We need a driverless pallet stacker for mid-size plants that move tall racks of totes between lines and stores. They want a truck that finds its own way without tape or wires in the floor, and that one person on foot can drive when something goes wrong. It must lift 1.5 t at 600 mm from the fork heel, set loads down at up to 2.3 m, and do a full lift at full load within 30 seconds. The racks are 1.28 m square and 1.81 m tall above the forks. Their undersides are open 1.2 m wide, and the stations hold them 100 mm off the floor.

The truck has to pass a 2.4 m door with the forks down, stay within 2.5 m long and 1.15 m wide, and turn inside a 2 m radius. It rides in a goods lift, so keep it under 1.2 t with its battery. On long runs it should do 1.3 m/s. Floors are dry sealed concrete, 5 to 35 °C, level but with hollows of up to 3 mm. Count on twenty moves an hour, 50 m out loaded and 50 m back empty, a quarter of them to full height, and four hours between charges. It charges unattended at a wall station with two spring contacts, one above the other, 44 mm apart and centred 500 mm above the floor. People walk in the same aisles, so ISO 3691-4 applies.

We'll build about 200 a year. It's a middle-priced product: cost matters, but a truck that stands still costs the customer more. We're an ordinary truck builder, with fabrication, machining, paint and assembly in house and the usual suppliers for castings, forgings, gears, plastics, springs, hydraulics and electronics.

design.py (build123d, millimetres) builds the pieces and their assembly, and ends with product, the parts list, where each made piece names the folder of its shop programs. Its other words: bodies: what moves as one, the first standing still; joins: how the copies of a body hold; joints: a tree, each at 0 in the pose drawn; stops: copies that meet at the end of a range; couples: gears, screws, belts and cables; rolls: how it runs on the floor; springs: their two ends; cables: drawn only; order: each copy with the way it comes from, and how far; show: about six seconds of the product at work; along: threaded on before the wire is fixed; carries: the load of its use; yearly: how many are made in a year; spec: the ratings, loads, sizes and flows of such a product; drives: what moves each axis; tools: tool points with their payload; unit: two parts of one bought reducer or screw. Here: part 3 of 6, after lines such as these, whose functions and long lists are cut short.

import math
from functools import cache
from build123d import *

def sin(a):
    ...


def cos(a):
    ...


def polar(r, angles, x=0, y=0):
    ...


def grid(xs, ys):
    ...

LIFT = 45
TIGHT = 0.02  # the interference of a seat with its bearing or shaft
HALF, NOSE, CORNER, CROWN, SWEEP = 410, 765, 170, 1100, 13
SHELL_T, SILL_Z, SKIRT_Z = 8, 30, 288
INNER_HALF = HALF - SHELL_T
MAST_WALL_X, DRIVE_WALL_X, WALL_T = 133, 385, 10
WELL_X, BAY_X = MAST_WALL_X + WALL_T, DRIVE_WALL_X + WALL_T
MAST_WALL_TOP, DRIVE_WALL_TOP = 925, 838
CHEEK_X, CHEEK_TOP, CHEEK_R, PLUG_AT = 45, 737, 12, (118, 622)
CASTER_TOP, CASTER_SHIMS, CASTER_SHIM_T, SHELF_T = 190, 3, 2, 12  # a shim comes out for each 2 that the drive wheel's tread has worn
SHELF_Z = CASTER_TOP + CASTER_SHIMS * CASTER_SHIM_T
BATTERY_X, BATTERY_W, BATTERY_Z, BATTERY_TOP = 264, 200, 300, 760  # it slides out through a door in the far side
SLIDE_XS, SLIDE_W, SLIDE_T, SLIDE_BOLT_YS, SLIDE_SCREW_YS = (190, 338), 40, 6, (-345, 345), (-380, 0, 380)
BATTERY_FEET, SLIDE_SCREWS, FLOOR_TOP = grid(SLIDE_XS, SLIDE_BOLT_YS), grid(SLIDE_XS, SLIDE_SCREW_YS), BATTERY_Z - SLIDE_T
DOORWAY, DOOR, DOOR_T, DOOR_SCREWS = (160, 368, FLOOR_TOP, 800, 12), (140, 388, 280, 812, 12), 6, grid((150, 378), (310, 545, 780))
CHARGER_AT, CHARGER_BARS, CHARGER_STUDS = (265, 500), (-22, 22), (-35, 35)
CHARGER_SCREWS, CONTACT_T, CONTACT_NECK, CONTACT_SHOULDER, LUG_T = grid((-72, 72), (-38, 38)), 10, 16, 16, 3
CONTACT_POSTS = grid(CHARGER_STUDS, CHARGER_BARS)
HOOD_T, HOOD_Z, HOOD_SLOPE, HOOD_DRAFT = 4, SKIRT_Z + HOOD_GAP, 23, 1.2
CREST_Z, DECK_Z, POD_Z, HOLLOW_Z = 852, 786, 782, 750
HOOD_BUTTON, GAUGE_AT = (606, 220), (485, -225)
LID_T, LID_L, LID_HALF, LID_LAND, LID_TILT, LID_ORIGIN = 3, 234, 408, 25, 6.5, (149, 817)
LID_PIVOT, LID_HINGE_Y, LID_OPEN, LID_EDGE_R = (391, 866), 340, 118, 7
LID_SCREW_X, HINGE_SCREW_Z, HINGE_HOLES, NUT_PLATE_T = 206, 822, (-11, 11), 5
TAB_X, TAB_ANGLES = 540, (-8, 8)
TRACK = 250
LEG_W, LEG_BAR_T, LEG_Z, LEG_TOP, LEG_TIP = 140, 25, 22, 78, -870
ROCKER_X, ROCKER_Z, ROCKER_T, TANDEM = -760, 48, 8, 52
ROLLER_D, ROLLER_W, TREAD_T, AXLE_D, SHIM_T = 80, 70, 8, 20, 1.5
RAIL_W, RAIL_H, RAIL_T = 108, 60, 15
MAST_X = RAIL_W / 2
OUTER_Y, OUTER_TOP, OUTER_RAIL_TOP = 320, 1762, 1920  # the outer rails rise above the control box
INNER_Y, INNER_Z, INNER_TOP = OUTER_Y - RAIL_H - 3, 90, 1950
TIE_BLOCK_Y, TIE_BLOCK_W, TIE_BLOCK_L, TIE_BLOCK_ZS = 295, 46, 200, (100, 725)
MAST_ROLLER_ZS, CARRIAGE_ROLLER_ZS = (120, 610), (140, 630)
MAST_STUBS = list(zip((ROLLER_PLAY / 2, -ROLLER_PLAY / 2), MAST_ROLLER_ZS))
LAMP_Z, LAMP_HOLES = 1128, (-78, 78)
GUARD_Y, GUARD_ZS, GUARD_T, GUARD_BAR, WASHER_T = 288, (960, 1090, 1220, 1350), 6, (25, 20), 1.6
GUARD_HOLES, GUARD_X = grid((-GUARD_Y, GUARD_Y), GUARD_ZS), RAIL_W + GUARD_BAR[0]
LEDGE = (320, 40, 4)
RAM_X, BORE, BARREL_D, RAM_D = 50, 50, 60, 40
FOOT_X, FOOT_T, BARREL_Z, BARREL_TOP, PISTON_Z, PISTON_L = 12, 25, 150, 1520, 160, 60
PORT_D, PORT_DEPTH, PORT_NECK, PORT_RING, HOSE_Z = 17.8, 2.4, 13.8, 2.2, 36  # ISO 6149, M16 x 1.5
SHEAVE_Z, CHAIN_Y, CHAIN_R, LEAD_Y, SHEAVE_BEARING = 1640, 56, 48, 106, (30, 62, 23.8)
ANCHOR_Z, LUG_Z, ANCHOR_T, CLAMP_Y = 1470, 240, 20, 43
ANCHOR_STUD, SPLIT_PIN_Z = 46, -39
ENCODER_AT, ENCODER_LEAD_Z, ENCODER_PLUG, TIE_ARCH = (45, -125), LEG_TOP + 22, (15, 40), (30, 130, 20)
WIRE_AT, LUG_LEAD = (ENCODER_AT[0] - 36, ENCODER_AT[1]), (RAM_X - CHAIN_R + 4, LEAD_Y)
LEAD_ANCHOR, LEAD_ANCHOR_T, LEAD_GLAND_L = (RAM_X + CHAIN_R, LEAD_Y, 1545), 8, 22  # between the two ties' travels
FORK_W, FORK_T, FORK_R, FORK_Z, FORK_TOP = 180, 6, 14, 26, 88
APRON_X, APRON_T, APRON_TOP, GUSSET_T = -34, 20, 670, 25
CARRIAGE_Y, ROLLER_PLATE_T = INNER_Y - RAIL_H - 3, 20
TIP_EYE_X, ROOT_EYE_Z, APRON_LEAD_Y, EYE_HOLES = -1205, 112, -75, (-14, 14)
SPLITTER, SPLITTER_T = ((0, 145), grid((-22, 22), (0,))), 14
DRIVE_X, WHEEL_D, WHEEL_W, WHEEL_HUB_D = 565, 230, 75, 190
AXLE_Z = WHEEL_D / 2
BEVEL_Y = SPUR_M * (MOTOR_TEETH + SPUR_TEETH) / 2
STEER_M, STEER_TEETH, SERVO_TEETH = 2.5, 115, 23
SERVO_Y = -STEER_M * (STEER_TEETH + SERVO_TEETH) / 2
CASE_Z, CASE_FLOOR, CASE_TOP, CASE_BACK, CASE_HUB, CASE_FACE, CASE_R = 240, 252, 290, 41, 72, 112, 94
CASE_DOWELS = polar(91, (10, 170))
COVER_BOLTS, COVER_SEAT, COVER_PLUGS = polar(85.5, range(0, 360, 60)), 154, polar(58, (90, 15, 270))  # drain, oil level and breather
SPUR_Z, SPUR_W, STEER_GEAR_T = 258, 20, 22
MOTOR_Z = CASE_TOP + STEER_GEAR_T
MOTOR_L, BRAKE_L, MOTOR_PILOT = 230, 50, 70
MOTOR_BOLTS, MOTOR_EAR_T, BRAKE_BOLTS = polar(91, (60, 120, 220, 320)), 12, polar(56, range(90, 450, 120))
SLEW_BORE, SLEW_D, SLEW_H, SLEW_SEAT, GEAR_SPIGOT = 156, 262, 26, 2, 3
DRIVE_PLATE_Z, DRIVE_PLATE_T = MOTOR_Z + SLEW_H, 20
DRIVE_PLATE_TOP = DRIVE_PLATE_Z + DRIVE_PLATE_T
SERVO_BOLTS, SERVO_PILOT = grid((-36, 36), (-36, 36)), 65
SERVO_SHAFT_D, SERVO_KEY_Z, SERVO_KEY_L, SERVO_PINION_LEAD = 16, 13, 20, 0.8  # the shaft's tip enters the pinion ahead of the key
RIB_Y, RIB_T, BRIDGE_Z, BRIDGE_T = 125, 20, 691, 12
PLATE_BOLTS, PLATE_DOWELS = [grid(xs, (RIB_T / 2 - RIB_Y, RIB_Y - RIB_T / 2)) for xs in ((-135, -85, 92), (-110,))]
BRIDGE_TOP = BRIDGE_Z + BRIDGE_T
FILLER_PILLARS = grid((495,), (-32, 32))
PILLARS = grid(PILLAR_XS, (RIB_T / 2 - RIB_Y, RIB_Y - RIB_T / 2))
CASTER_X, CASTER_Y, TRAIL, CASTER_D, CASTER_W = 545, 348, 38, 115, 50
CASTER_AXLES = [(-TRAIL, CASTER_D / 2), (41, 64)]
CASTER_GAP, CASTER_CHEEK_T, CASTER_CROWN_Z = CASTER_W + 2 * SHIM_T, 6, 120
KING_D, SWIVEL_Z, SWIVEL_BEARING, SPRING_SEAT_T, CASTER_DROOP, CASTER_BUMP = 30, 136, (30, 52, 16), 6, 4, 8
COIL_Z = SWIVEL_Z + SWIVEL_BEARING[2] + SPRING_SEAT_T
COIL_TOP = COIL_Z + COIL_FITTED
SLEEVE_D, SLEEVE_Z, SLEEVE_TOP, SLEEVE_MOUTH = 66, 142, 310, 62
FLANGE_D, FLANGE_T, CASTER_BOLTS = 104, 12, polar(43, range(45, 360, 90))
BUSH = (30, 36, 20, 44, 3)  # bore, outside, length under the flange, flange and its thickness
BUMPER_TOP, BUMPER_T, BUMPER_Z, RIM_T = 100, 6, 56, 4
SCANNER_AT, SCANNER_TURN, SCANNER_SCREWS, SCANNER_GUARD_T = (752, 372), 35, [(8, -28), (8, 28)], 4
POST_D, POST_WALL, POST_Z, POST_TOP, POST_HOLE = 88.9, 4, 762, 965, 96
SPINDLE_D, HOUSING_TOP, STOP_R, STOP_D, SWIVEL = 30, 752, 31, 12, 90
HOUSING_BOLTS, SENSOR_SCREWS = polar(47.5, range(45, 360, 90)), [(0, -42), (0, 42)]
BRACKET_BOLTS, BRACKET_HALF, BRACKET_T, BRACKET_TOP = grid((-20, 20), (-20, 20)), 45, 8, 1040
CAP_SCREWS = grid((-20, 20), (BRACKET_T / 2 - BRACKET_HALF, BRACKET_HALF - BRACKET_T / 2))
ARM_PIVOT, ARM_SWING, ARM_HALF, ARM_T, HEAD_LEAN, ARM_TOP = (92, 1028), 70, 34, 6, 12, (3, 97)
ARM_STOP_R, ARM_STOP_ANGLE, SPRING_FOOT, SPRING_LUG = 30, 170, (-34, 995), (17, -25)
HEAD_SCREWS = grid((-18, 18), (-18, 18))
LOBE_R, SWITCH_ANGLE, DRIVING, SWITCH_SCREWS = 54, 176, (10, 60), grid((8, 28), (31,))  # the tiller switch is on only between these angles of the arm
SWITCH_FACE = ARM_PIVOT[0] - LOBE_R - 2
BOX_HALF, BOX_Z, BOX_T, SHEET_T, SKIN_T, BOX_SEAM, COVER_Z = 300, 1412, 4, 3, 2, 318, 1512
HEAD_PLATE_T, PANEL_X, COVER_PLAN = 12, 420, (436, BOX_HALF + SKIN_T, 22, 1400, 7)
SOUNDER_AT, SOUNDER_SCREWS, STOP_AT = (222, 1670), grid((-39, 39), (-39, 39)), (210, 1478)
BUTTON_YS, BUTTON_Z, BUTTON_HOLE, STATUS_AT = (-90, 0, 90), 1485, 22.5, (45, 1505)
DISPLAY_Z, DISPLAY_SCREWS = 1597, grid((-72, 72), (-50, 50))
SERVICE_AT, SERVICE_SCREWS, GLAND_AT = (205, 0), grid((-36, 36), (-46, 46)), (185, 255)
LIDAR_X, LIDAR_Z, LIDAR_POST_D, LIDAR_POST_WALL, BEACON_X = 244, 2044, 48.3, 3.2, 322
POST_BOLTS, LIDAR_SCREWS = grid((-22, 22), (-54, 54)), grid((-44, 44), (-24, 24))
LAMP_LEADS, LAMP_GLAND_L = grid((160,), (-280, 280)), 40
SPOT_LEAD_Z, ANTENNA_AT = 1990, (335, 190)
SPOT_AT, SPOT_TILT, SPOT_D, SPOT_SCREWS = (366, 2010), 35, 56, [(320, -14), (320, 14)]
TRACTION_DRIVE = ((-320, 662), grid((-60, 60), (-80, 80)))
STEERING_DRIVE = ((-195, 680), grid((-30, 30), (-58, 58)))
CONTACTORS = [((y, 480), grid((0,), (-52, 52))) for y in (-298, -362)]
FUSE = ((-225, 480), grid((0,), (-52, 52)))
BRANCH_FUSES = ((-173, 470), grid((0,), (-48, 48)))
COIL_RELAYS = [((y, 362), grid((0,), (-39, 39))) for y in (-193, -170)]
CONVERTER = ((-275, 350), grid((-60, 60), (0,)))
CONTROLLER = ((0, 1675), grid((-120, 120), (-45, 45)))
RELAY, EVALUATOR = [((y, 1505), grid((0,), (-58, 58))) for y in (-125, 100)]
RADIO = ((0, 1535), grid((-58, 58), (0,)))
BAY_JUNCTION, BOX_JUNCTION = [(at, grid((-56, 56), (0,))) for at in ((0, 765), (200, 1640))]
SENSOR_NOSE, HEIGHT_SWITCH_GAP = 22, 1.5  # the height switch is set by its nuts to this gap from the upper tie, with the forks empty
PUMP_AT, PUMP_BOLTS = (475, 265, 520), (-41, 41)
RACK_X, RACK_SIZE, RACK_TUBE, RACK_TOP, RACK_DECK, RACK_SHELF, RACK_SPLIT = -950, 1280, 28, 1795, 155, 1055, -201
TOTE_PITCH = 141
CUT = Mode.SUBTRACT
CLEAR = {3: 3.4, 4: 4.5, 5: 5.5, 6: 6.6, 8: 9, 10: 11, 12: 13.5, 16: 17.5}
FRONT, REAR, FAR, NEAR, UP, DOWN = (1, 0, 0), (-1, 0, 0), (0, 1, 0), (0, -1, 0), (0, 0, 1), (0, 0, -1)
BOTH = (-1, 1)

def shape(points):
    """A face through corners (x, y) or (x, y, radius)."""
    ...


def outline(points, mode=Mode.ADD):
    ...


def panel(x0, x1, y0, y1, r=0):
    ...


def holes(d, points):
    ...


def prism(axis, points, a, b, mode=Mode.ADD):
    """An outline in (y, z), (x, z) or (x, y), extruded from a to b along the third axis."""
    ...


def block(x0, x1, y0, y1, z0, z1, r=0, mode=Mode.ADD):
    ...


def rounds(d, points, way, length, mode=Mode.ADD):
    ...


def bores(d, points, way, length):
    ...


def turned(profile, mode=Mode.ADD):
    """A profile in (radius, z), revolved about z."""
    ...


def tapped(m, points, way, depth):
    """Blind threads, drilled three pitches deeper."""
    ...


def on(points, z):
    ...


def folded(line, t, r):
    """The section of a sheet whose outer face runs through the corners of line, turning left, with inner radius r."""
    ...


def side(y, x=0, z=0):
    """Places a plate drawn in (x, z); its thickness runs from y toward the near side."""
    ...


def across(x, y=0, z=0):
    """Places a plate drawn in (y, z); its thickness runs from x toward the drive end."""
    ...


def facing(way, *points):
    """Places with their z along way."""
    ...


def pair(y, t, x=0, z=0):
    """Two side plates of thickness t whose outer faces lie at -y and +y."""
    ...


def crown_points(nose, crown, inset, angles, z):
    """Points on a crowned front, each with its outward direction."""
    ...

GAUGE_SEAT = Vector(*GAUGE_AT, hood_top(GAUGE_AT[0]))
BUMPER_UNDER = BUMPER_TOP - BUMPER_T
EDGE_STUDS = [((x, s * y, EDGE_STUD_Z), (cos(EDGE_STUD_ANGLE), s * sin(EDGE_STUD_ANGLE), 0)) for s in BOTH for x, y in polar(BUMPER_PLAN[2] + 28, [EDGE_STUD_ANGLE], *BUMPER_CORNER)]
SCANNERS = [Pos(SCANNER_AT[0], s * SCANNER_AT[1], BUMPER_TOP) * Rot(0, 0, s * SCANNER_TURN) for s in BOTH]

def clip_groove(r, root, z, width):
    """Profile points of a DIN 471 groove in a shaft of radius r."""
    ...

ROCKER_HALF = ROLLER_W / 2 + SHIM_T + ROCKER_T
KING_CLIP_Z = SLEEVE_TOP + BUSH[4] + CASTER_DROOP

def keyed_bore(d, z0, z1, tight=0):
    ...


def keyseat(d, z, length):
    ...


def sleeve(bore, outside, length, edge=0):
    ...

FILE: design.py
@cache
def make_motor_stator():
    """Its four ears are screwed from above to the slewing bearing's inner ring, so that it lifts out in the truck."""
    pilot, flange = MOTOR_PILOT / 2, GEAR_SPIGOT + 1
    with BuildPart() as part:
        turned([(20, -6), (pilot - 1, -6), (pilot, -5), (pilot, flange), (70, flange), (70, 40), (67, 42), (67, MOTOR_L - 32), (70, MOTOR_L - 30), (70, MOTOR_L), (10.2, MOTOR_L),
                (10.2, MOTOR_L - 20), (40.5, MOTOR_L - 20), (40.5, 20), (10.2, 20), (10.2, -6)])
        block(-36, 36, 60, 90, 150, 205, 4)
        rounds(10, [(x, 80, 205) for x in (-22, 0, 22)], UP, 12)
        with BuildSketch(Plane.XY.offset(SLEW_H)):
            for at in MOTOR_BOLTS:
                SlotCenterPoint(Vector(at) * 0.85, at, 18)
            holes(CLEAR[8], MOTOR_BOLTS)
        extrude(amount=MOTOR_EAR_T)
        bores(6, on(BRAKE_BOLTS, MOTOR_L), DOWN, 14)
    return part.part


ROTOR_TIP, BRAKE_KEY_Z = SPUR_Z - 1.5 - MOTOR_Z, MOTOR_L + 17.5


@cache
def make_motor_rotor():
    tip, shoulder = ROTOR_TIP, SPUR_Z + SPUR_W + 2 - MOTOR_Z
    with BuildPart() as part:
        turned([(0, tip), (7, tip), (7.5, tip + 0.5), (7.5, shoulder), (10, shoulder), (10, 20.2), (40, 20.2), (40, MOTOR_L - 20.2), (10, MOTOR_L - 20.2), (10, MOTOR_L + 30), (5, MOTOR_L + 30), (5, MOTOR_L + BRAKE_L + 15), (0, MOTOR_L + BRAKE_L + 15)])
        keyseat(15, SPUR_Z + SPUR_W / 2 - MOTOR_Z, 18)
        keyseat(20, BRAKE_KEY_Z, 18)
        bores(5, [(0, 0, tip)], UP, 13)
    return part.part


@cache
def make_brake():
    with BuildPart() as part:
        turned([(14, 0), (64, 0), (64, BRAKE_L - 2), (62, BRAKE_L), (18, BRAKE_L), (18, 18), (46.5, 18), (46.5, 6), (14, 6)])
        bores(CLEAR[6], BRAKE_BOLTS, UP, BRAKE_L)
        bores(4, [(s * 34, 0, BRAKE_L) for s in BOTH], DOWN, 10)
    return part.part


@cache
def make_brake_disc():
    with BuildPart() as part:
        turned([(0, 0), (46, 0), (46, 11.6), (17, 11.6), (17, 22), (0, 22)])
        keyed_bore(20, 0, 22, TIGHT)
    return part.part


@cache
def make_motor_encoder():
    with BuildPart() as part:
        block(-41, 41, -9, 9, 0, 3, 6)
        turned([(0, 0), (28, 0), (28, 28, 3), (0, 28)])
        bores(10.4, [(0, 0, 0)], UP, 17)
        bores(CLEAR[4], grid((-34, 34), (0,)), UP, 3)
    return part.part


@cache
def make_steering_servo():
    with BuildPart() as part:
        block(-45, 45, -45, 45, 0, 10, 8)
        turned([(0, -40), (SERVO_PILOT / 2 - 1, -40), (SERVO_PILOT / 2, -39), (SERVO_PILOT / 2, 95), (0, 95)])
        block(-30, 30, -30, 30, 95, 205, 7)
        rounds(56, [(0, 0, 205)], UP, 28)
        block(-44, -30, -14, 14, 170, 195)
        bores(CLEAR[6], SERVO_BOLTS, UP, 10)
        bores(22.2, [(0, 0, -40)], UP, 50)
    return part.part


SERVO_PINION_Z = CASE_TOP + 0.5


@cache
def make_servo_shaft():
    top, r = STEER_GEAR_T + 2, SERVO_SHAFT_D / 2
    with BuildPart() as part:
        turned([(0, 0.5), (r - 0.5, 0.5), (r, 1), (r, top), (11, top), (11, DRIVE_PLATE_TOP + 9.8 - SERVO_PINION_Z), (0, DRIVE_PLATE_TOP + 9.8 - SERVO_PINION_Z)])
        keyseat(SERVO_SHAFT_D, SERVO_KEY_Z, SERVO_KEY_L)
        bores(5, [(0, 0, 0.5)], UP, 13)
    return part.part


# ---------------------------------------------------------------- tiller

PLUG_R, PLUG_H = POST_D / 2 - POST_WALL - 0.1, 15
STOP_ANGLE = SWIVEL + 2 * math.degrees(math.asin(STOP_D / 2 / STOP_R))
FRICTION_Z = BRIDGE_TOP - 3
WAVE_WASHER, WAVES, WAVE_FREE, WAVE_FITTED = (30.5, 40, 0.5), 4, 2.5, 2  # bore, outside and strip
SPINDLE_CLIP_Z = FRICTION_Z - WAVE_FITTED - 4 - 1.55
ARM_STOP = polar(ARM_STOP_R, [ARM_STOP_ANGLE], *ARM_PIVOT)[0]


@cache
def make_tiller_bridge():
    with BuildPart() as part:
        with BuildSketch():
            outline(panel(-80, 92, -RIB_Y - 6, RIB_Y + 6, 12))
            holes(50, [(0, 0)])
            holes(6, HOUSING_BOLTS + [(x - DRIVE_X, y) for x, y in FILLER_PILLARS])
            holes(4, SENSOR_SCREWS)
            holes(CLEAR[6], [(x - DRIVE_X, y) for x, y in PILLARS])
        extrude(amount=BRIDGE_T)
    return part.part


@cache
def make_tiller_housing():
    h = HOUSING_TOP - BRIDGE_TOP
    with BuildPart() as part:
        turned([(18.5, 0), (56, 0), (56, 11), (55, 12), (40, 12), (40, h - 1), (39, h), (18.5, h), (18, h - 0.5), (18, 0.5)])
        bores(CLEAR[6], HOUSING_BOLTS, UP, 12)
        bores(STOP_D, on(polar(STOP_R, (-STOP_ANGLE, STOP_ANGLE)), h), DOWN, 20)
    return part.part


@cache
def make_tiller_spindle():
    r, low = SPINDLE_D / 2 - 0.03, BRIDGE_Z - 28
    with BuildPart() as part:
        turned([(8, low), (r - 1, low), (r, low + 1), *clip_groove(r, 28.6, SPINDLE_CLIP_Z, 1.6), (r, HOUSING_TOP + 3), (21, HOUSING_TOP + 3), (21, POST_Z), (PLUG_R, POST_Z),
                (PLUG_R, POST_Z + PLUG_H - 1), (PLUG_R - 1, POST_Z + PLUG_H), (8, POST_Z + PLUG_H)])
        bores(STOP_D, [(STOP_R, 0, POST_Z)], UP, PLUG_H)
    return part.part


@cache
def make_tiller_post():
    with BuildPart() as part:
        with BuildSketch():
            Circle(POST_D / 2)
            Circle(POST_D / 2 - POST_WALL, mode=CUT)
        extrude(amount=POST_TOP - POST_Z)
    return part.part


@cache
def make_post_plug():
    with BuildPart() as part:
        with BuildSketch():
            Circle(PLUG_R)
            holes(22, [(0, 0)])
            holes(8, BRACKET_BOLTS)
        extrude(amount=12)
    return part.part


@cache
def make_bracket_base():
    with BuildPart() as part:
        with BuildSketch():
            Rectangle(2 * BRACKET_HALF, 2 * (BRACKET_HALF - BRACKET_T))
            holes(22, [(0, 0)])
            holes(CLEAR[8], BRACKET_BOLTS)
        extrude(amount=BRACKET_T)
    return part.part


@cache
def make_bracket_cheek():
    """The two are welded to their base with a spacer clamped between them at the pivot."""
    x, z = ARM_PIVOT
    with BuildPart() as part:
        with BuildSketch():
            outline([(-BRACKET_HALF, POST_TOP), (55, POST_TOP, 40), (x + 44, 996, 22), (x + 24, z + 26, 22), (56, z + 26, 14), (44, BRACKET_TOP), (-BRACKET_HALF, BRACKET_TOP, 4)])
            holes(16, [ARM_PIVOT])
            holes(10, [ARM_STOP])
            holes(8, [SPRING_FOOT])
        extrude(amount=BRACKET_T)
        tapped(4, [(x, BRACKET_TOP, BRACKET_T / 2) for x, y in CAP_SCREWS if y > 0], NEAR, 9)
    return part.part


@cache
def make_bracket_cap():
    back, top = -BRACKET_HALF - SHEET_T, BRACKET_TOP + SHEET_T
    with BuildPart() as part:
        prism("y", folded([(SWITCH_FACE, top), (back, top), (back, POST_TOP)], SHEET_T, 4), -BRACKET_HALF - 3, BRACKET_HALF + 3)
        bores(CLEAR[4], on(CAP_SCREWS + SWITCH_SCREWS, top), DOWN, SHEET_T)
    return part.part


ARM_NOSE = (62, 0)
ARM_EDGE = [(ARM_TOP[0] + u * cos(HEAD_LEAN), ARM_TOP[1] - u * sin(HEAD_LEAN)) for u in (34, -34)]
ARM_FACE = Vector(*ARM_EDGE[0]) - Vector(*ARM_NOSE)


@cache
def make_arm_side():
    """Its lobe faces the tiller switch while the arm is in its driving range."""
    with BuildPart() as part:
        with BuildSketch():
            Circle(LOBE_R)
            outline([(0, 0), *polar(2 * LOBE_R, [SWITCH_ANGLE + a for a in DRIVING])], Mode.INTERSECT)
            outline([(-46, -46, 40), (44, -46, 25), ARM_NOSE, *ARM_EDGE, (-30, 45, 20), (-46, 20, 15)])
            holes(18, [(0, 0)])
            holes(8, [SPRING_LUG])
            SlotArc(Edge.make_circle(ARM_STOP_R, start_angle=ARM_STOP_ANGLE + 0.4, end_angle=ARM_STOP_ANGLE + ARM_SWING - 0.4), 10.5, mode=CUT)
        extrude(amount=ARM_T)
    return part.part


@cache
def make_arm_top():
    with BuildPart() as part:
        with BuildSketch():
            Rectangle(68, 2 * ARM_HALF)
            holes(16, [(0, 0)])
            holes(CLEAR[6], HEAD_SCREWS)
        extrude(amount=BRACKET_T)
    return part.part


@cache
def make_arm_front():
    with BuildPart() as part:
        block(0, round(ARM_FACE.length) - 3, ARM_T - ARM_HALF, ARM_HALF - ARM_T, 0, RIM_T)
    return part.part


@cache
def make_tiller_pin():
    h = BRACKET_HALF
    with BuildPart() as part:
        turned([(0, -h - 3), (9.5, -h - 3), (10.5, -h - 2), (10.5, -h), (7.98, -h), *clip_groove(7.98, 15.2, h + 0.1, 1.1), (7.98, h + 3), (7.3, h + 3.7), (0, h + 3.7)])
    return part.part

GRIP_Z, GRIP_D, HEAD_TOP = 195, 30, 228


@cache
def make_tiller_head():
    rows = [(0, -34, 34, 36), (55, -42, 40, 42), (120, -54, 46, 54), (185, -52, 52, 58), (HEAD_TOP, -42, 50, 56)]
    with BuildPart() as part:
        loft([Plane.XY.offset(z) * shape(panel(x0, x1, -y, y, 18)) for z, x0, x1, y in rows])
        for s in BOTH:
            with BuildLine() as loop:
                FilletPolyline((0, s * 20, 35), (0, s * 190, 115), (0, s * 190, GRIP_Z), (0, s * 40, GRIP_Z), radius=42)
            with BuildSketch(Plane(loop.line @ 0, z_dir=loop.line % 0)):
                Circle(GRIP_D / 2)
            sweep(path=loop.line)
        bores(6, HEAD_SCREWS, UP, 16)
    return part.part


@cache
def make_belly_switch():
    with BuildPart() as part:
        prism("y", [(-44, HEAD_TOP), (56, HEAD_TOP), (54, HEAD_TOP + 16, 12), (0, HEAD_TOP + 36, 70), (-42, HEAD_TOP + 26, 14)], -52, 52)
        fillet([e for e in part.edges() if abs(e.center().Y) > 51 and e.bounding_box().max.Z > HEAD_TOP + 0.1], 8)
    return part.part


@cache
def make_butterfly():
    with BuildPart() as part:
        prism("z", [(-50, -4, 5), (0, -30, 24), (46, -6, 5), (46, 8, 5), (0, 24, 30), (-50, 12, 5)], -13, 13)
        bores(GRIP_D, [(0, 0, -13)], UP, 26)
    return part.part


# ---------------------------------------------------------------- standard parts

HEADS = {3: 5.5, 4: 7, 5: 8.5, 6: 10, 8: 13, 10: 16, 12: 18}
FLATS = {5: 8, 10: 16, 12: 18, 16: 24}
SOCKETS = {3: 2.5, 4: 3, 5: 4, 6: 5, 8: 6, 10: 8, 12: 10}
BUTTONS = {3: (5.7, 1.65), 4: (7.6, 2.2), 5: (9.5, 2.75), 6: (10.5, 3.3), 10: (17.5, 5.5)}


def hexagon(flats, z0, z1, mode=Mode.ADD):
    prism("z", polar(flats / 2 / cos(30), range(0, 360, 60)), z0, z1, mode)


@cache
def screw(standard, m, length):
    r = m / 2
    with BuildPart() as part:
        turned([(0, -length), (r - 0.12 * m, -length), (r, 0.12 * m - length), (r, 0), (0, 0)])
        if standard == "ISO10642":
            turned([(0, -1.12 * m), (1.12 * m, 0), (0, 0)])
            hexagon(0.6 * m, -0.45 * m, 0, CUT)
        elif standard == "ISO4762":
            turned([(0, 0), (HEADS[m] / 2, 0), (HEADS[m] / 2, 0.9 * m), (0.45 * HEADS[m], m), (0, m)])
            hexagon(SOCKETS[m], 0.45 * m, m, CUT)
        elif standard == "ISO7380":
            d, h = BUTTONS[m]
            turned([(0, 0), (d / 2, 0), (d / 2, 0.15 * h), (0.4 * d, 0.65 * h), (0.22 * d, h), (0, h)])
            hexagon(0.6 * m, 0.4 * h, h, CUT)
        elif standard == "ISO4017":
            hexagon(FLATS[m], 0, 0.63 * m)
        else:
            hexagon(r, -0.5 * m, 0, CUT)
    return part.part


@cache
def nut(m, flats, height):
    with BuildPart() as part:
        hexagon(flats, 0, height)
        bores(m, [(0, 0)], UP, height)
    return part.part


@cache
def dowel(d, length):
    with BuildPart() as part:
        turned([(0, 0), (d / 2 - 0.6, 0), (d / 2, 0.6), (d / 2, length - 0.6), (d / 2 - 0.6, length), (0, length)])
    return part.part


def spring_pin(d, length):
    # A coiled pin for a hole of d, drawn solid
    return dowel(d + 2 * TIGHT, length)


@cache
def make_friction_washer():
    """A wave washer, drawn at its free height: its crests reach into the bush and the washer that it presses."""
    bore, outside, t = WAVE_WASHER
    with BuildPart() as wave:
        for a in range(0, 360 // WAVES + 1, 5):
            with BuildSketch(Plane(Rot(0, 0, a) * Plane.XZ.location)):
                with Locations(((bore + outside) / 4, (WAVE_FREE - t) / 2 * sin(WAVES * a) - WAVE_FITTED / 2)):
                    Rectangle((outside - bore) / 2, t)
        loft()
    with BuildPart() as part:
        with PolarLocations(0, WAVES):
            add(wave.part)
    return part.part


@cache
def inner_ring(d, outside, width):
    return sleeve(d, round(d + 0.32 * (outside - d), 1), width, 0.5)


@cache
def outer_ring(d, outside, width):
    return sleeve(round(d + 0.32 * (outside - d), 1) + 0.6, outside, width, 0.5)


@cache
def cup(bearing, width):
    """A taper bearing's outer ring, which is narrower than the bearing (ISO 355)."""
    return outer_ring(*bearing[:2], width)


@cache
def ring(bore, outside, width):
    return sleeve(bore, outside, width, 0.3)


@cache
def circlip(groove, outside, t):
    with BuildPart() as part:
        turned(panel(groove / 2, outside / 2, 0, t))
        block(0, outside, -1.5, 1.5, 0, t, mode=CUT)
    return part.part


@cache
def flanged_bush(bore, outside, length, flange, t):
    with BuildPart() as part:
        turned([(bore / 2, -length), (outside / 2, -length), (outside / 2, 0), (flange / 2, 0), (flange / 2, t), (bore / 2, t)])
    return part.part


@cache
def grommet(bore, hole, t):
    r, lip = hole / 2, hole / 2 + 1.5
    with BuildPart() as part:
        turned([(bore / 2, -1.5), (r, -1.5), (lip, 0), (r, 0), (r, t), (lip, t), (lip, t + 1.5), (bore / 2, t + 1.5)])
    return part.part


@cache
def edge_trim(w, h, r, t):
    with BuildPart() as part:
        for grow, z0, z1, mode in ((1.5, -1.5, 0, Mode.ADD), (0, 0, t, Mode.ADD), (1.5, t, t + 1.5, Mode.ADD), (-3, -1.5, t + 1.5, CUT)):
            block(-w - grow, w + grow, -h - grow, h + grow, z0, z1, r + grow, mode)
    return part.part


@cache
def hex_spacer(m, flats, length, stud):
    with BuildPart() as part:
        hexagon(flats, 0, length)
        rounds(m, [(0, 0, 0)], DOWN, stud)
        bores(m, [(0, 0, length)], DOWN, min(3 * m, length - 2))
    return part.part


@cache
def make_cover_o_ring():
    with BuildPart() as part:
        Torus(COVER_SEAT / 2 - 1, 1.25)
    return part.part


@cache
def make_chain_anchor():
    with BuildPart() as part:
        rounds(16, [(0, 0, -ANCHOR_STUD)], UP, ANCHOR_STUD + 35)
        block(-9, 9, -11, 11, 35, 62, 2)
        rounds(5, [(0, -13, 54)], FAR, 26)
        bores(4, [(0, -8, SPLIT_PIN_Z)], FAR, 16)
    return part.part


@cache
def make_split_pin():
    """Along z through a stud of 16, with its legs spread."""
    with BuildPart() as part:
        rounds(3.7, [(0, 0, -10)], UP, 19)
        rounds(7.4, [(0, -1.85, 12)], FAR, 3.7)
        bores(3.7, [(0, -1.85, 12)], FAR, 3.7)
        for s in BOTH:
            prism("y", [(0, -8.5), (s * 1.85, -8.5), (s * 6.5, -15), (s * 5, -16), (0, -9.5)], -1.3, 1.3)
    return part.part


@cache
def make_burst_valve():
    """An adjustable stud end, ISO 6149-3: its lock nut's washer shuts the O-ring into the port's cone."""
    outlet = HOSE_Z - LEG_TOP + FOOT_T
    with BuildPart() as part:
        rounds(PORT_NECK, [(0, 0, 0)], UP, 4)
        rounds(16, [(0, 0, 4)], UP, 9)
        rounds(24, [(0, 0, 0)], DOWN, 1)
        hexagon(22, -7, -1)
        block(-13, 13, -13, 13, outlet - 10, -7, 4)
        rounds(18, [(0, 0, outlet)], FRONT, 34)
        bores(8, [(0, 0, outlet)], UP, 13 - outlet)
        bores(8, [(0, 0, outlet)], FRONT, 34)
    return part.part


@cache
def make_port_o_ring():
    with BuildPart() as part:
        Torus((13.3 + PORT_RING) / 2, PORT_RING / 2)
    return part.part


@cache
def make_cable_lug():
    with BuildPart() as part:
        block(-9, 18, -8, 8, 0, LUG_T, 3)
        rounds(11, [(14, 0, 5)], FRONT, 18)
        bores(8.4, [(0, 0, 0)], UP, LUG_T)
    return part.part


@cache
def make_gas_spring():
    length = (Vector(*ARM_PIVOT) + Vector(*SPRING_LUG) - Vector(*SPRING_FOOT)).length
    with BuildPart() as part:
        turned([(0, 6), (5, 6), (7.5, 12), (7.5, 84, 2), (3, 84), (3, length - 6), (0, length - 6)])
        rounds(15, [(0, -4, 0), (0, -4, length)], FAR, 8)
        bores(8.1, [(0, -4, 0), (0, -4, length)], FAR, 8)
    return part.part


LID_AT = Pos(LID_ORIGIN[0], 0, LID_ORIGIN[1]) * Rot(0, -LID_TILT, 0)


@cache
def make_hinge_post():
    """The lid hinge's fixed leaf, with its pin."""
    x, z = LID_PIVOT
    with BuildPart() as part:
        block(DRIVE_WALL_X - 4, DRIVE_WALL_X, -20, 20, HINGE_SCREW_Z - 10, DRIVE_WALL_TOP + 4)
        block(DRIVE_WALL_X - 2, x + 4, -20, 20, DRIVE_WALL_TOP + 0.5, DRIVE_WALL_TOP + 4)
        for y in (-20, 9.2):
            block(x - 5, x + 4, y, y + 10.8, DRIVE_WALL_TOP + 4, z)
            rounds(16, [(x, y, z)], FAR, 10.8)
        rounds(6, [(x, -20, z)], FAR, 40)
        bores(CLEAR[5], [(DRIVE_WALL_X, y, HINGE_SCREW_Z) for y in HINGE_HOLES], REAR, 4)
    return part.part


@cache
def make_hinge_leaf():
    """The lid hinge's moving leaf, drawn as it lies on the lid."""
    x, _, z = (LID_AT.inverse() * Pos(LID_PIVOT[0], 0, LID_PIVOT[1])).position
    with BuildPart() as part:
        block(LID_SCREW_X - 12, x - 12, -20, 20, LID_LAND, LID_LAND + 4, 4)
        block(x - 14, x, -9, 9, LID_LAND, LID_LAND + 4)
        rounds(16, [(x, -9, z)], FAR, 18)
        bores(6.1, [(x, -9, z)], FAR, 18)
        bores(CLEAR[5], on(grid((LID_SCREW_X,), HINGE_HOLES), LID_LAND), UP, 4)
    return part.part


# ---------------------------------------------------------------- bought electrics; their insides are left out


def housing(unit, foot, size, m, posts=(), socket=None):
    """A unit on a 4 mm foot with fixing holes, its terminal posts and its socket."""
    (w, h, d) = size
    with BuildPart() as part:
        block(-foot[0] / 2, foot[0] / 2, -foot[1] / 2, foot[1] / 2, 0, 4, 4)
        block(-w / 2, w / 2, -h / 2, h / 2, 4, d, 5)
        chamfer(part.edges().group_by(Axis.Z)[-1], 2)
        bores(CLEAR[m], unit[1], UP, 4)
        if posts:
            rounds(14, on(posts, d), UP, 8)
        if socket:
            block(*socket, d, d + 10, 2)
            block(socket[0] + 2, socket[1] - 2, socket[2] + 2, socket[3] - 2, d + 2, d + 10, mode=CUT)
    return part.part


TRACTION_POSTS, POWER_POSTS, BRANCH_POSTS = grid((-50, -25, 0, 25, 50), (-45,)), grid((0,), (-24, 24)), grid((-20, 0, 20), (-22, 22))
RADIO_COAX = (32, -15)


@cache
def make_traction_drive():
    return housing(TRACTION_DRIVE, (140, 180), (136, 140, 62), 5, TRACTION_POSTS, (-30, 30, 30, 55))


@cache
def make_steering_drive():
    return housing(STEERING_DRIVE, (80, 134), (76, 98, 40), 5, grid((-20, 20), (-30,)), (-25, 25, 15, 35))


@cache
def make_contactor():
    return housing(CONTACTORS[0], (58, 120), (54, 84, 66), 5, POWER_POSTS, (10, 24, -8, 8))


@cache
def make_main_fuse():
    return housing(FUSE, (36, 120), (32, 84, 30), 5, POWER_POSTS)


@cache
def make_branch_fuses():
    return housing(BRANCH_FUSES, (64, 110), (62, 78, 30), 5, BRANCH_POSTS)


@cache
def make_coil_relay():
    return housing(COIL_RELAYS[0], (22, 92), (22, 66, 62), 5, socket=(-8, 8, -26, 26))


@cache
def make_converter():
    return housing(CONVERTER, (136, 76), (102, 72, 36), 5, socket=(-30, 30, 12, 28))


@cache
def make_controller():
    return housing(CONTROLLER, (254, 128), (225, 128, 84), 4, socket=(-95, 95, -50, -25))


@cache
def make_safety_relay():
    return housing(RELAY, (90, 130), (90, 99, 114), 4, socket=(-40, 40, 22, 42))


@cache
def make_edge_evaluator():
    return housing(EVALUATOR, (22.5, 130), (22.5, 99, 75), 4, socket=(-8, 8, 18, 44))


@cache
def make_radio():
    return housing(RADIO, (130, 72), (100, 70, 32), 4, [RADIO_COAX], (-12, 12, 8, 26))


@cache
def make_junction():
    return housing(BAY_JUNCTION, (126, 66), (100, 64, 22), 4, socket=(-46, 46, -27, 27))


@cache
def make_battery():
    with BuildPart() as part:
        block(BATTERY_X - BATTERY_W / 2, BATTERY_X + BATTERY_W / 2, -320, 320, BATTERY_Z, BATTERY_TOP, 6)
        block(WELL_X + 25, DRIVE_WALL_X - 25, -362, 362, BATTERY_Z, BATTERY_Z + 6, 6)
        block(250, 330, -250, -195, BATTERY_TOP, BATTERY_TOP + 28, 3)
        block(250, 290, 200, 250, BATTERY_TOP, BATTERY_TOP + 24, 3)
        for y in (-300, 292):
            prism("y", [(215, BATTERY_TOP), (313, BATTERY_TOP), (290, BATTERY_TOP + 36, 8), (238, BATTERY_TOP + 36, 8)], y, y + 8)
            bores(20, [(BATTERY_X, y, BATTERY_TOP + 18)], FAR, 8)
        bores(CLEAR[10], on(BATTERY_FEET, BATTERY_Z), UP, 6)
    return part.part


@cache
def make_pump_unit():
    back = BAY_X - PUMP_AT[0]
    with BuildPart() as part:
        block(back, 62, -62, 62, -35, 35, 5)
        turned([(0, 35), (57, 35), (57, 200), (52, 222, 8), (0, 222)])
        turned([(0, -275), (70, -275, 20), (70, -50, 10), (55, -35), (0, -35)])
        rounds(36, [(62, 25, 0)], FRONT, 55)
        rounds(20, [(62, -30, 0)], FRONT, 24)
        rounds(20, [(0, -62, 0)], NEAR, 16)
        rounds(46, [(76, 0, 90)], UP, 70)
        rounds(10, [(-20, 0, 222), (20, 0, 222)], UP, 12)
        bores(10, [(back, y, 0) for y in PUMP_BOLTS], FRONT, 20)
    return part.part


@cache
def make_wire_encoder():
    with BuildPart() as part:
        block(-20, 20, -45, 45, 0, 4, 5)
        block(-44, 36, -26, 26, 4, 80, 6)
        rounds(12, [(-36, 0, 80)], UP, 14)
        rounds(ENCODER_PLUG[0], [(36, 0, ENCODER_LEAD_Z - LEG_TOP)], FRONT, ENCODER_PLUG[1])
        bores(CLEAR[6], grid((0,), (-36, 36)), UP, 4)
    return part.part


@cache
def make_limit_sensor():
    with BuildPart() as part:
        turned([(0, -SENSOR_NOSE), (5.2, -SENSOR_NOSE), (5.2, -19), (6, -19), (6, 20), (5.2, 20), (5.2, 28), (0, 28)])
    return part.part


@cache
def make_photocell():
    with BuildPart() as part:
        block(-12, 12, -21, 21, 0, 16, 3)
        rounds(10, [(-12, 0, 8)], REAR, 2)
        bores(CLEAR[4], grid((0,), EYE_HOLES), UP, 16)
    return part.part


@cache
def make_load_sensor():
    """Its lens is in its front: it looks along the forks, at the pallet's deck."""
    with BuildPart() as part:
        block(-12, 12, -21, 21, 0, 16, 3)
        rounds(10, [(0, 0, 16)], UP, 2)
        bores(CLEAR[4], grid((0,), EYE_HOLES), UP, 16)
    return part.part


@cache
def make_splitter():
    with BuildPart() as part:
        block(-30, 30, -16, 16, 0, SPLITTER_T, 3)
        rounds(10, [(-36, v, SPLITTER_T / 2) for v in (-8, 8)], FRONT, 72)
        bores(CLEAR[4], SPLITTER[1], UP, SPLITTER_T)
    return part.part


@cache
def make_tiller_switch():
    with BuildPart() as part:
        block(0, SWITCH_FACE, BRACKET_HALF - BRACKET_T - 12, BRACKET_HALF - BRACKET_T, BRACKET_TOP - 16, BRACKET_TOP, 1)
        bores(4, on(SWITCH_SCREWS, BRACKET_TOP), DOWN, 10)
    return part.part


@cache
def make_angle_sensor():
    with BuildPart() as part:
        block(-9, 9, -50, 50, 0, 4, 6)
        rounds(66, [(0, 0, 0)], UP, 22)
        bores(42.4, [(0, 0, 0)], UP, 22)
        bores(CLEAR[4], SENSOR_SCREWS, UP, 4)
    return part.part


@cache
def make_angle_sensor_hub():
    with BuildPart() as part:
        add(ring(SPINDLE_D - 0.04, 42, 28))
        bores(3, [(0, 0, 3)], FRONT, 21)
    return part.part


def panel_unit(face):
    """A unit for a 22.5 mm hole: its face above the panel, its M22 barrel and contacts below."""
    turned([(0, -48), (9.5, -48), (9.5, -18), (11, -18), (11, 0), *face])


@cache
def make_stop_button():
    with BuildPart() as part:
        panel_unit([(15, 0), (15, 9), (10, 10), (10, 18), (20, 20), (20, 28, 4), (8, 33, 10), (0, 33)])
    return part.part


@cache
def make_push_button():
    with BuildPart() as part:
        panel_unit([(15, 0), (15, 8), (13, 11), (11, 11), (11, 13, 1), (0, 13)])
    return part.part


@cache
def make_key_switch():
    with BuildPart() as part:
        panel_unit([(15, 0), (15, 10), (12, 14), (0, 14)])
        prism("y", panel(-12, 12, 13, 34, 6), -2, 2)
    return part.part


@cache
def make_battery_gauge():
    with BuildPart() as part:
        panel_unit([(14, 0), (14, 2), (0, 2)])
        block(-42, 42, -20, 20, 0, 5, 8)
        block(-32, 32, -12, 12, 4, 5, 2, CUT)
    return part.part


@cache
def make_conduit_gland():
    with BuildPart() as part:
        turned([(8.5, -12), (11, -12), (11, 0), (16, 0), (16, 22, 4), (8.5, 22)])
    return part.part


@cache
def make_lamp_gland():
    with BuildPart() as part:
        turned([(0, -10), (8, -10), (8, 14), (11, 14), (11, LAMP_GLAND_L - 8), (8, LAMP_GLAND_L, 3), (0, LAMP_GLAND_L)])
        hexagon(24, 0, 8)
        bores(4, [(0, 0, -10)], UP, LAMP_GLAND_L + 10)
    return part.part


@cache
def make_lead_gland():
    with BuildPart() as part:
        turned([(0, -8), (6, -8), (6, 5.5), (8.4, 5.5), (8.4, LEAD_GLAND_L - 6), (6, LEAD_GLAND_L), (0, LEAD_GLAND_L)])
        hexagon(15, 0, 3.5)
        bores(6, [(0, 0, -8)], UP, LEAD_GLAND_L + 8)
    return part.part


@cache
def make_status_lamp():
    with BuildPart() as part:
        turned([(0, -22), (3, -22), (3, -12), (4, -12), (4, 0), (5.5, 0), (5.5, 3), (3, 4), (3, 7, 2.5), (0, 7)])
    return part.part


@cache
def make_antenna():
    with BuildPart() as part:
        panel_unit([(25, 0), (25, 8), (20, 30, 12), (0, 30)])
    return part.part


@cache
def make_beacon():
    with BuildPart() as part:
        panel_unit([(37, 0), (37, 12), (36, 12), (35, 66, 7), (0, 66)])
    return part.part


@cache
def make_side_lamp():
    with BuildPart() as part:
        block(-22, 22, -91, 91, 0, 6, 14)
        prism("y", [(-20, 5), (20, 5), (17, 20, 10), (-17, 20, 10)], -70, 70)
        bores(CLEAR[4], grid((0,), LAMP_HOLES), UP, 6)
    return part.part


def grille(depth):
    with BuildPart() as part:
        block(-47, 47, -47, 47, 0, 5, 7)
        rounds(74, [(0, 0, 0)], DOWN, depth)
        for r in (12, 20, 28, 36):
            turned(panel(r, r + 4.5, 1.5, 5), CUT)
        bores(CLEAR[4], SOUNDER_SCREWS, UP, 5)
    return part.part


@cache
def make_sounder():
    return grille(38)


@cache
def make_fan():
    return grille(25)


@cache
def make_display():
    with BuildPart() as part:
        block(-79, 79, -57, 57, 0, 4, 5)
        block(-64, 64, -42, 42, -30, 0, 3)
        block(-60, 60, -38, 38, 3, 4, 1, CUT)
        bores(CLEAR[3], DISPLAY_SCREWS, UP, 4)
    return part.part


@cache
def make_lidar_base():
    with BuildPart() as part:
        block(-53, 53, -53, 53, 0, 34, 22)
        prism("y", [(-60, 34), (-20, 32), (60, 16), (60, 40), (-60, 40)], -60, 60, CUT)
        bores(5, LIDAR_SCREWS, UP, 10)
    return part.part


@cache
def make_lidar_body():
    with BuildPart() as part:
        loft([Plane.XY.offset(z) * shape(panel(-h, h, -h, h, r)) for z, h, r in ((12, 52, 22), (45, 51, 28), (62, 45, 40))])
        prism("y", [(-60, 34), (-20, 32), (60, 16), (60, 0), (-60, 0)], -60, 60, CUT)
    return part.part


@cache
def make_lidar_head():
    with BuildPart() as part:
        turned([(0, 62), (41, 62), (43, 108), (45, 109), (45, 116, 3), (0, 116)])
    return part.part


@cache
def make_blue_spot():
    r = SPOT_D / 2
    with BuildPart() as part:
        turned([(0, -31), (r - 9, -31, 6), (r, -8, 20), (r, 22), (r + 2, 24), (r + 2, 31), (r - 4, 31), (r - 4, 27), (0, 27)])
        rounds(16, [(0, -r - 2, 0)], FAR, SPOT_D + 4)
        for s in BOTH:
            bores(6, [(0, s * (r + 2), 0)], (0, -s, 0), 10)
    return part.part


@cache
def make_spot_lens():
    with BuildPart() as part:
        turned([(0, 27), (SPOT_D / 2 - 4, 27), (SPOT_D / 2 - 4, 31), (10, 35, 30), (0, 35)])
    return part.part


# ---------------------------------------------------------------- the load; z = 0 on the forks

RACK_HALF, RACK_BASE = RACK_SIZE / 2, 100


@cache
def make_rack_base():
    h = RACK_HALF
    with BuildPart() as part:
        for s in BOTH:
            block(-h, h, s * h, s * (h - 3), -50, RACK_BASE)
            for x in (-h, h - 100):
                block(x, x + 100, s * (h + 2), s * (h - 40), -50, RACK_BASE)
        for x in (-220, 180, 480):
            block(x - 25, x + 25, 3 - h, h - 3, 0, RACK_BASE)
            block(x - 23, x + 23, 5 - h, h - 5, 2, RACK_BASE - 2, mode=CUT)
    return part.part


@cache
def make_rack_frame():
    r = RACK_TUBE / 2
    h, low = RACK_HALF - r, RACK_BASE + r
    with BuildPart() as part:
        rounds(RACK_TUBE + 2, on(grid((-h, h), (-h, RACK_SPLIT, h)), RACK_BASE), UP, RACK_TOP + r + 1 - RACK_BASE)
        rails = [(-h, z) for z in (low, 318, RACK_SHELF - r, 1250, RACK_TOP)] + [(RACK_SPLIT, z) for z in (RACK_SHELF - r, RACK_TOP)] + [(h, z) for z in (low, 318, 1250, RACK_TOP)]
        rounds(RACK_TUBE - 2, [(-h, y, z) for y, z in rails], FRONT, 2 * h)
        rounds(RACK_TUBE - 4, [(x, -h, z) for x, z in grid((-h, h), (low, RACK_TOP))], FAR, 2 * h)
        for x in (-520, -90, 90, 520):
            block(x - 18, x + 18, -h, h, low + 4, RACK_DECK)
        for x in (-h, -300, -90, 30, 240, h):
            block(x - 9, x + 9, -h, RACK_SPLIT, RACK_SHELF - 16, RACK_SHELF)
    return part.part


@cache
def tote_stack(count):
    top = count * TOTE_PITCH
    with BuildPart() as part:
        block(-286, 286, -186, 186, 0, top, 10)
        for k in range(count):
            block(-297, 297, -197, 197, (k + 1) * TOTE_PITCH - 22, (k + 1) * TOTE_PITCH, 14)
        for x in (-250, -185, 185, 250):
            block(x - 3, x + 3, -195, 195, 0, top)
        for y in (-140, 140):
            block(-295, 295, y - 3, y + 3, 0, top)
        block(-282, 282, -182, 182, top - 125, top, 8, CUT)
    return part.part


@cache
def make_carton():
    with BuildPart() as part:
        block(-156, 156, -175, 175, 0, 187, 4)
        block(-150, 150, -169, 169, 6, 187, 2, CUT)
        prism("y", panel(-45, 45, 95, 122, 12), -175, 175, CUT)
    return part.part


# ---------------------------------------------------------------- where each copy stands

HERE = Location()
FLIP = Rot(180, 0, 0)
MAST, CARRIAGE = Pos(0, 0, LIFT), Pos(0, 0, 2 * LIFT)
DRIVE = Pos(DRIVE_X, 0, 0)
WHEEL = facing(FAR, (DRIVE_X, 0, AXLE_Z))[0]
MOTOR = Pos(DRIVE_X, 0, MOTOR_Z)
BEVEL = Pos(DRIVE_X, BEVEL_Y, 0) * Rot(0, 0, 90)
MESH = (270 * STEER_TEETH / 360) % 1 * 360 / SERVO_TEETH
SERVO = Pos(DRIVE_X, SERVO_Y, SERVO_PINION_Z) * Rot(0, 0, 90 - MESH)
CASTERS = [Pos(CASTER_X, s * CASTER_Y, 0) for s in BOTH]
CASTER_WHEELS = [at * facing(FAR, (-TRAIL, 0, CASTER_D / 2))[0] for at in CASTERS]
ROLLERS = facing(FAR, *[(ROCKER_X + x, s * TRACK, ROLLER_D / 2) for s in BOTH for x in (-TANDEM, TANDEM)])
STUBS = [lift * facing((0, s, 0), (MAST_X + x, s * y, z))[0] for lift, y, places in ((MAST, INNER_Y, MAST_STUBS), (CARRIAGE, CARRIAGE_Y, grid((0,), CARRIAGE_ROLLER_ZS))) for s in BOTH for x, z in places]
RAM = Pos(RAM_X, 0, 0)
SHEAVES = [MAST * facing((0, s, 0), (RAM_X, 0, SHEAVE_Z))[0] for s in BOTH]
ANCHORS = [Pos(RAM_X + CHAIN_R, s * CHAIN_Y, ANCHOR_Z + ANCHOR_T) for s in BOTH] + [CARRIAGE * Pos(RAM_X - CHAIN_R, s * CHAIN_Y, LUG_Z + ANCHOR_T) for s in BOTH]
ARM = Pos(DRIVE_X + ARM_PIVOT[0], 0, ARM_PIVOT[1])
ARM_PLATE = ARM * Pos(ARM_TOP[0], 0, ARM_TOP[1]) * Rot(0, HEAD_LEAN, 0)
HEAD = ARM_PLATE * Pos(0, 0, BRACKET_T)
SPRING_ENDS = [Vector(DRIVE_X + SPRING_FOOT[0], 0, SPRING_FOOT[1]), ARM.position + Vector(SPRING_LUG[0], 0, SPRING_LUG[1])]
LIDAR = Pos(LIDAR_X, 0, LIDAR_Z)
SPOT = Pos(SPOT_AT[0], 0, SPOT_AT[1]) * Rot(0, 90 + SPOT_TILT, 0)
CHARGER = facing(FAR, (CHARGER_AT[0], HALF + DOOR_T, CHARGER_AT[1]))[0]
POSTS = [CHARGER * Pos(*p, -CONTACT_SHOULDER) * FLIP for p in CONTACT_POSTS]
LUGS = [POSTS[0] * Rot(0, 0, 180), POSTS[3]]
GRILLES = [facing((0, s, 0), (SOUNDER_AT[0], s * BOX_HALF, SOUNDER_AT[1]))[0] for s in BOTH]
SIDE_LAMPS = [facing((0, s, 0), (MAST_X, s * OUTER_Y, LAMP_Z))[0] for s in BOTH]
EYES = [CARRIAGE * Pos(TIP_EYE_X, s * TRACK, FORK_TOP - FORK_T) * FLIP for s in BOTH]
ROOT_EYE = CARRIAGE * Plane((APRON_X, 0, ROOT_EYE_Z), x_dir=UP, z_dir=REAR).location
HOOD_UNITS = [Pos(HOOD_BUTTON[0], s * HOOD_BUTTON[1], HOLLOW_Z) for s in BOTH] + [Pos(GAUGE_SEAT) * Rot(0, HOOD_SLOPE, 0)]
BOX_STOPS = [facing((0, s, 0), (STOP_AT[0], s * BOX_HALF, STOP_AT[1]))[0] for s in BOTH]
BOX_BUTTONS = facing(FRONT, *[(PANEL_X, y, BUTTON_Z) for y in BUTTON_YS])
BEACON, ANTENNA, GLAND = Pos(BEACON_X, 0, OUTER_TOP), Pos(*ANTENNA_AT, OUTER_TOP), Pos(*GLAND_AT, BOX_Z) * FLIP
PORT_Z = LEG_TOP - FOOT_T
SLEEVE = CARRIAGE * Pos(*LUG_LEAD, LUG_Z)
STATUS = across(PANEL_X, *STATUS_AT)
RACK = CARRIAGE * Pos(RACK_X, 0, FORK_TOP)
TOTES = [[RACK * Pos(x, y, RACK_DECK) for x, y in grid((-300, 300), ys)] for ys in ((-413.5,), (12, 410))]


def up(places, *heights):
    return [at * Pos(0, 0, z) for at in places for z in heights]


def spots(at, points, z, turn=HERE):
    return [at * Pos(x, y, z) * turn for x, y in points]


AT = {
    "Body shell": [HERE],
    "Mast wall": [across(MAST_WALL_X)],
    "Drive wall": [across(DRIVE_WALL_X)],
    "Battery floor": [Pos(0, 0, FLOOR_TOP - WALL_T)],
    "Battery slide": [Pos(x, 0, FLOOR_TOP) for x in SLIDE_XS],
    "Battery door": [side(HALF + DOOR_T)],
    "Mast cheek near": [HERE],
    "Mast cheek far": [HERE],
    "Cheek cap": [Pos(0, 0, CHEEK_TOP + SHELL_T) * FLIP],
    "Conduit cap": [Pos(0, 0, CHEEK_TOP)],
    "Leg bar": [Pos(0, s * TRACK, 0) * at for s in BOTH for at in pair(LEG_W / 2, LEG_BAR_T)],
    "Leg top": [Pos(0, s * TRACK, LEG_TOP - WALL_T) for s in BOTH],
    "Leg nose": [across(LEG_TIP + 4, s * TRACK) for s in BOTH],
    "Foot plate": [Pos(0, 0, LEG_TOP - FOOT_T)],
    "Outer rail near": [Pos(MAST_X, -OUTER_Y, 0)],
    "Outer rail far": [Pos(MAST_X, OUTER_Y, 0) * Rot(0, 0, 180)],
    "Tie block": [across(RAIL_W, s * TIE_BLOCK_Y, z) for s in BOTH for z in TIE_BLOCK_ZS],
    "Head block": [Plane((MAST_WALL_X, 0, 0), x_dir=NEAR, z_dir=REAR).location, across(RAIL_W)],
    "Drive plate": [Pos(DRIVE_X, 0, DRIVE_PLATE_Z)],
    "Drive rib": pair(RIB_Y, RIB_T),
    "Plate dowel": spots(DRIVE, PLATE_DOWELS, DRIVE_PLATE_TOP - 10),
    "Caster shelf": [Pos(0, 0, SHELF_Z + SHELF_T) * FLIP, Pos(0, 0, SHELF_Z)],
    "Contact block": [CHARGER],
    "Contact bar": spots(CHARGER, grid((0,), CHARGER_BARS), CONTACT_T),
    "Mast guard": [across(GUARD_X)],
    "Wide washer": spots(CHARGER, CHARGER_SCREWS, CONTACT_T) + spots(across(GUARD_X), GUARD_HOLES, GUARD_T) + spots(HERE, PILLARS + FILLER_PILLARS, POD_Z),
    "Contact post": spots(CHARGER, CONTACT_POSTS, 0),
    "Cable lug": LUGS,
    "Contact washer": POSTS[1:3] + up(LUGS, LUG_T),
    "Guard spacer": [Pos(RAIL_W + GUARD_BAR[0] / 2, s * GUARD_Y, 0) for s in BOTH],
    "Guard ledge": [across(MAST_WALL_X - LEDGE[2], 0, z) for z in (MAST_WALL_TOP, BOX_Z - 2)],
    "Hood": [HERE],
    "Hood filler": [HERE],
    "Hood tab": [Plane(at, x_dir=Vector(UP).cross(Vector(way)), z_dir=-Vector(way)).location
                 for at, way in crown_points(NOSE, CROWN, SHELL_T + 0.18, TAB_ANGLES, SKIRT_Z) + [((TAB_X, s * INNER_HALF, SKIRT_Z), (0, s, 0)) for s in BOTH]],

    "Hood pillar": spots(HERE, PILLARS + FILLER_PILLARS, BRIDGE_TOP),
    "Battery lid": [LID_AT],
    "Nut plate": spots(LID_AT, grid((LID_SCREW_X,), (-LID_HINGE_Y, LID_HINGE_Y)), LID_LAND - LID_T - NUT_PLATE_T),
    "Hinge post": [Pos(0, s * LID_HINGE_Y, 0) for s in BOTH],
    "Hinge leaf": [Pos(0, s * LID_HINGE_Y, 0) * LID_AT for s in BOTH],
    "Bumper plate": [Pos(0, 0, BUMPER_UNDER)],
    "Bumper rim": [HERE],
    "Bumper flange": [Pos(NOSE - CROWN, 0, 0) * Rot(0, 0, -12)],
    "Edge carrier": [HERE],
    "Edge rubber": [HERE],
    "Edge stud": [facing(way, at)[0] for at, way in EDGE_STUDS],
    "Scanner guard": SCANNERS,
    "Scanner": up(SCANNERS, SCANNER_GUARD_T),
    "Rocker plate": [Pos(ROCKER_X, s * TRACK, ROCKER_Z) * at for s in BOTH for at in pair(ROCKER_HALF, ROCKER_T)],
    "Rocker pin": facing(FAR, *[(ROCKER_X, s * TRACK, ROCKER_Z) for s in BOTH]),
    "Roller axle": ROLLERS,
    "Roller hub": ROLLERS,
    "Roller tread": ROLLERS,
    "Wheel inner ring": up(ROLLERS, -ROLLER_W / 2, ROLLER_W / 2 - 14) + up(CASTER_WHEELS, -CASTER_W / 2, CASTER_W / 2 - 14),
    "Wheel shim": up(ROLLERS, -ROLLER_W / 2 - SHIM_T, ROLLER_W / 2) + up(CASTER_WHEELS, -CASTER_GAP / 2, CASTER_W / 2),
    "Caster hub": CASTER_WHEELS,
    "Caster tread": CASTER_WHEELS,
    "Caster axle": [at * facing(FAR, (x, 0, z))[0] for at in CASTERS for x, z in CASTER_AXLES],
    "Caster cheek": [at * p for at in CASTERS for p in pair(CASTER_GAP / 2 + CASTER_CHEEK_T, CASTER_CHEEK_T)],
    "Caster crown": up(CASTERS, CASTER_CROWN_Z),
    "King pin": CASTERS,
    "Caster housing": CASTERS,
    "Caster flange": up(CASTERS, CASTER_TOP - FLANGE_T),
    "Caster bush": [at * p for at in CASTERS for p in (Pos(0, 0, COIL_TOP + BUSH[4]) * FLIP, Pos(0, 0, SLEEVE_TOP))],
    "Caster shim": up(CASTERS, *range(CASTER_TOP, SHELF_Z, CASTER_SHIM_T)),
    "Swivel inner ring": up(CASTERS, SWIVEL_Z),
    "Swivel outer ring": up(CASTERS, SWIVEL_Z + SWIVEL_BEARING[2] / 2),
    "Spring seat": up(CASTERS, COIL_Z - SPRING_SEAT_T),
    "Caster spring": up(CASTERS, COIL_Z),
    "King pin clip": up(CASTERS, KING_CLIP_Z),
    "Gear case": [DRIVE],
    "Case dowel": spots(DRIVE, CASE_DOWELS, CASE_TOP - 12),
    "Case cover": up([WHEEL], CASE_FACE),
    "Cover O-ring": up([WHEEL], CASE_FACE - 3.7),
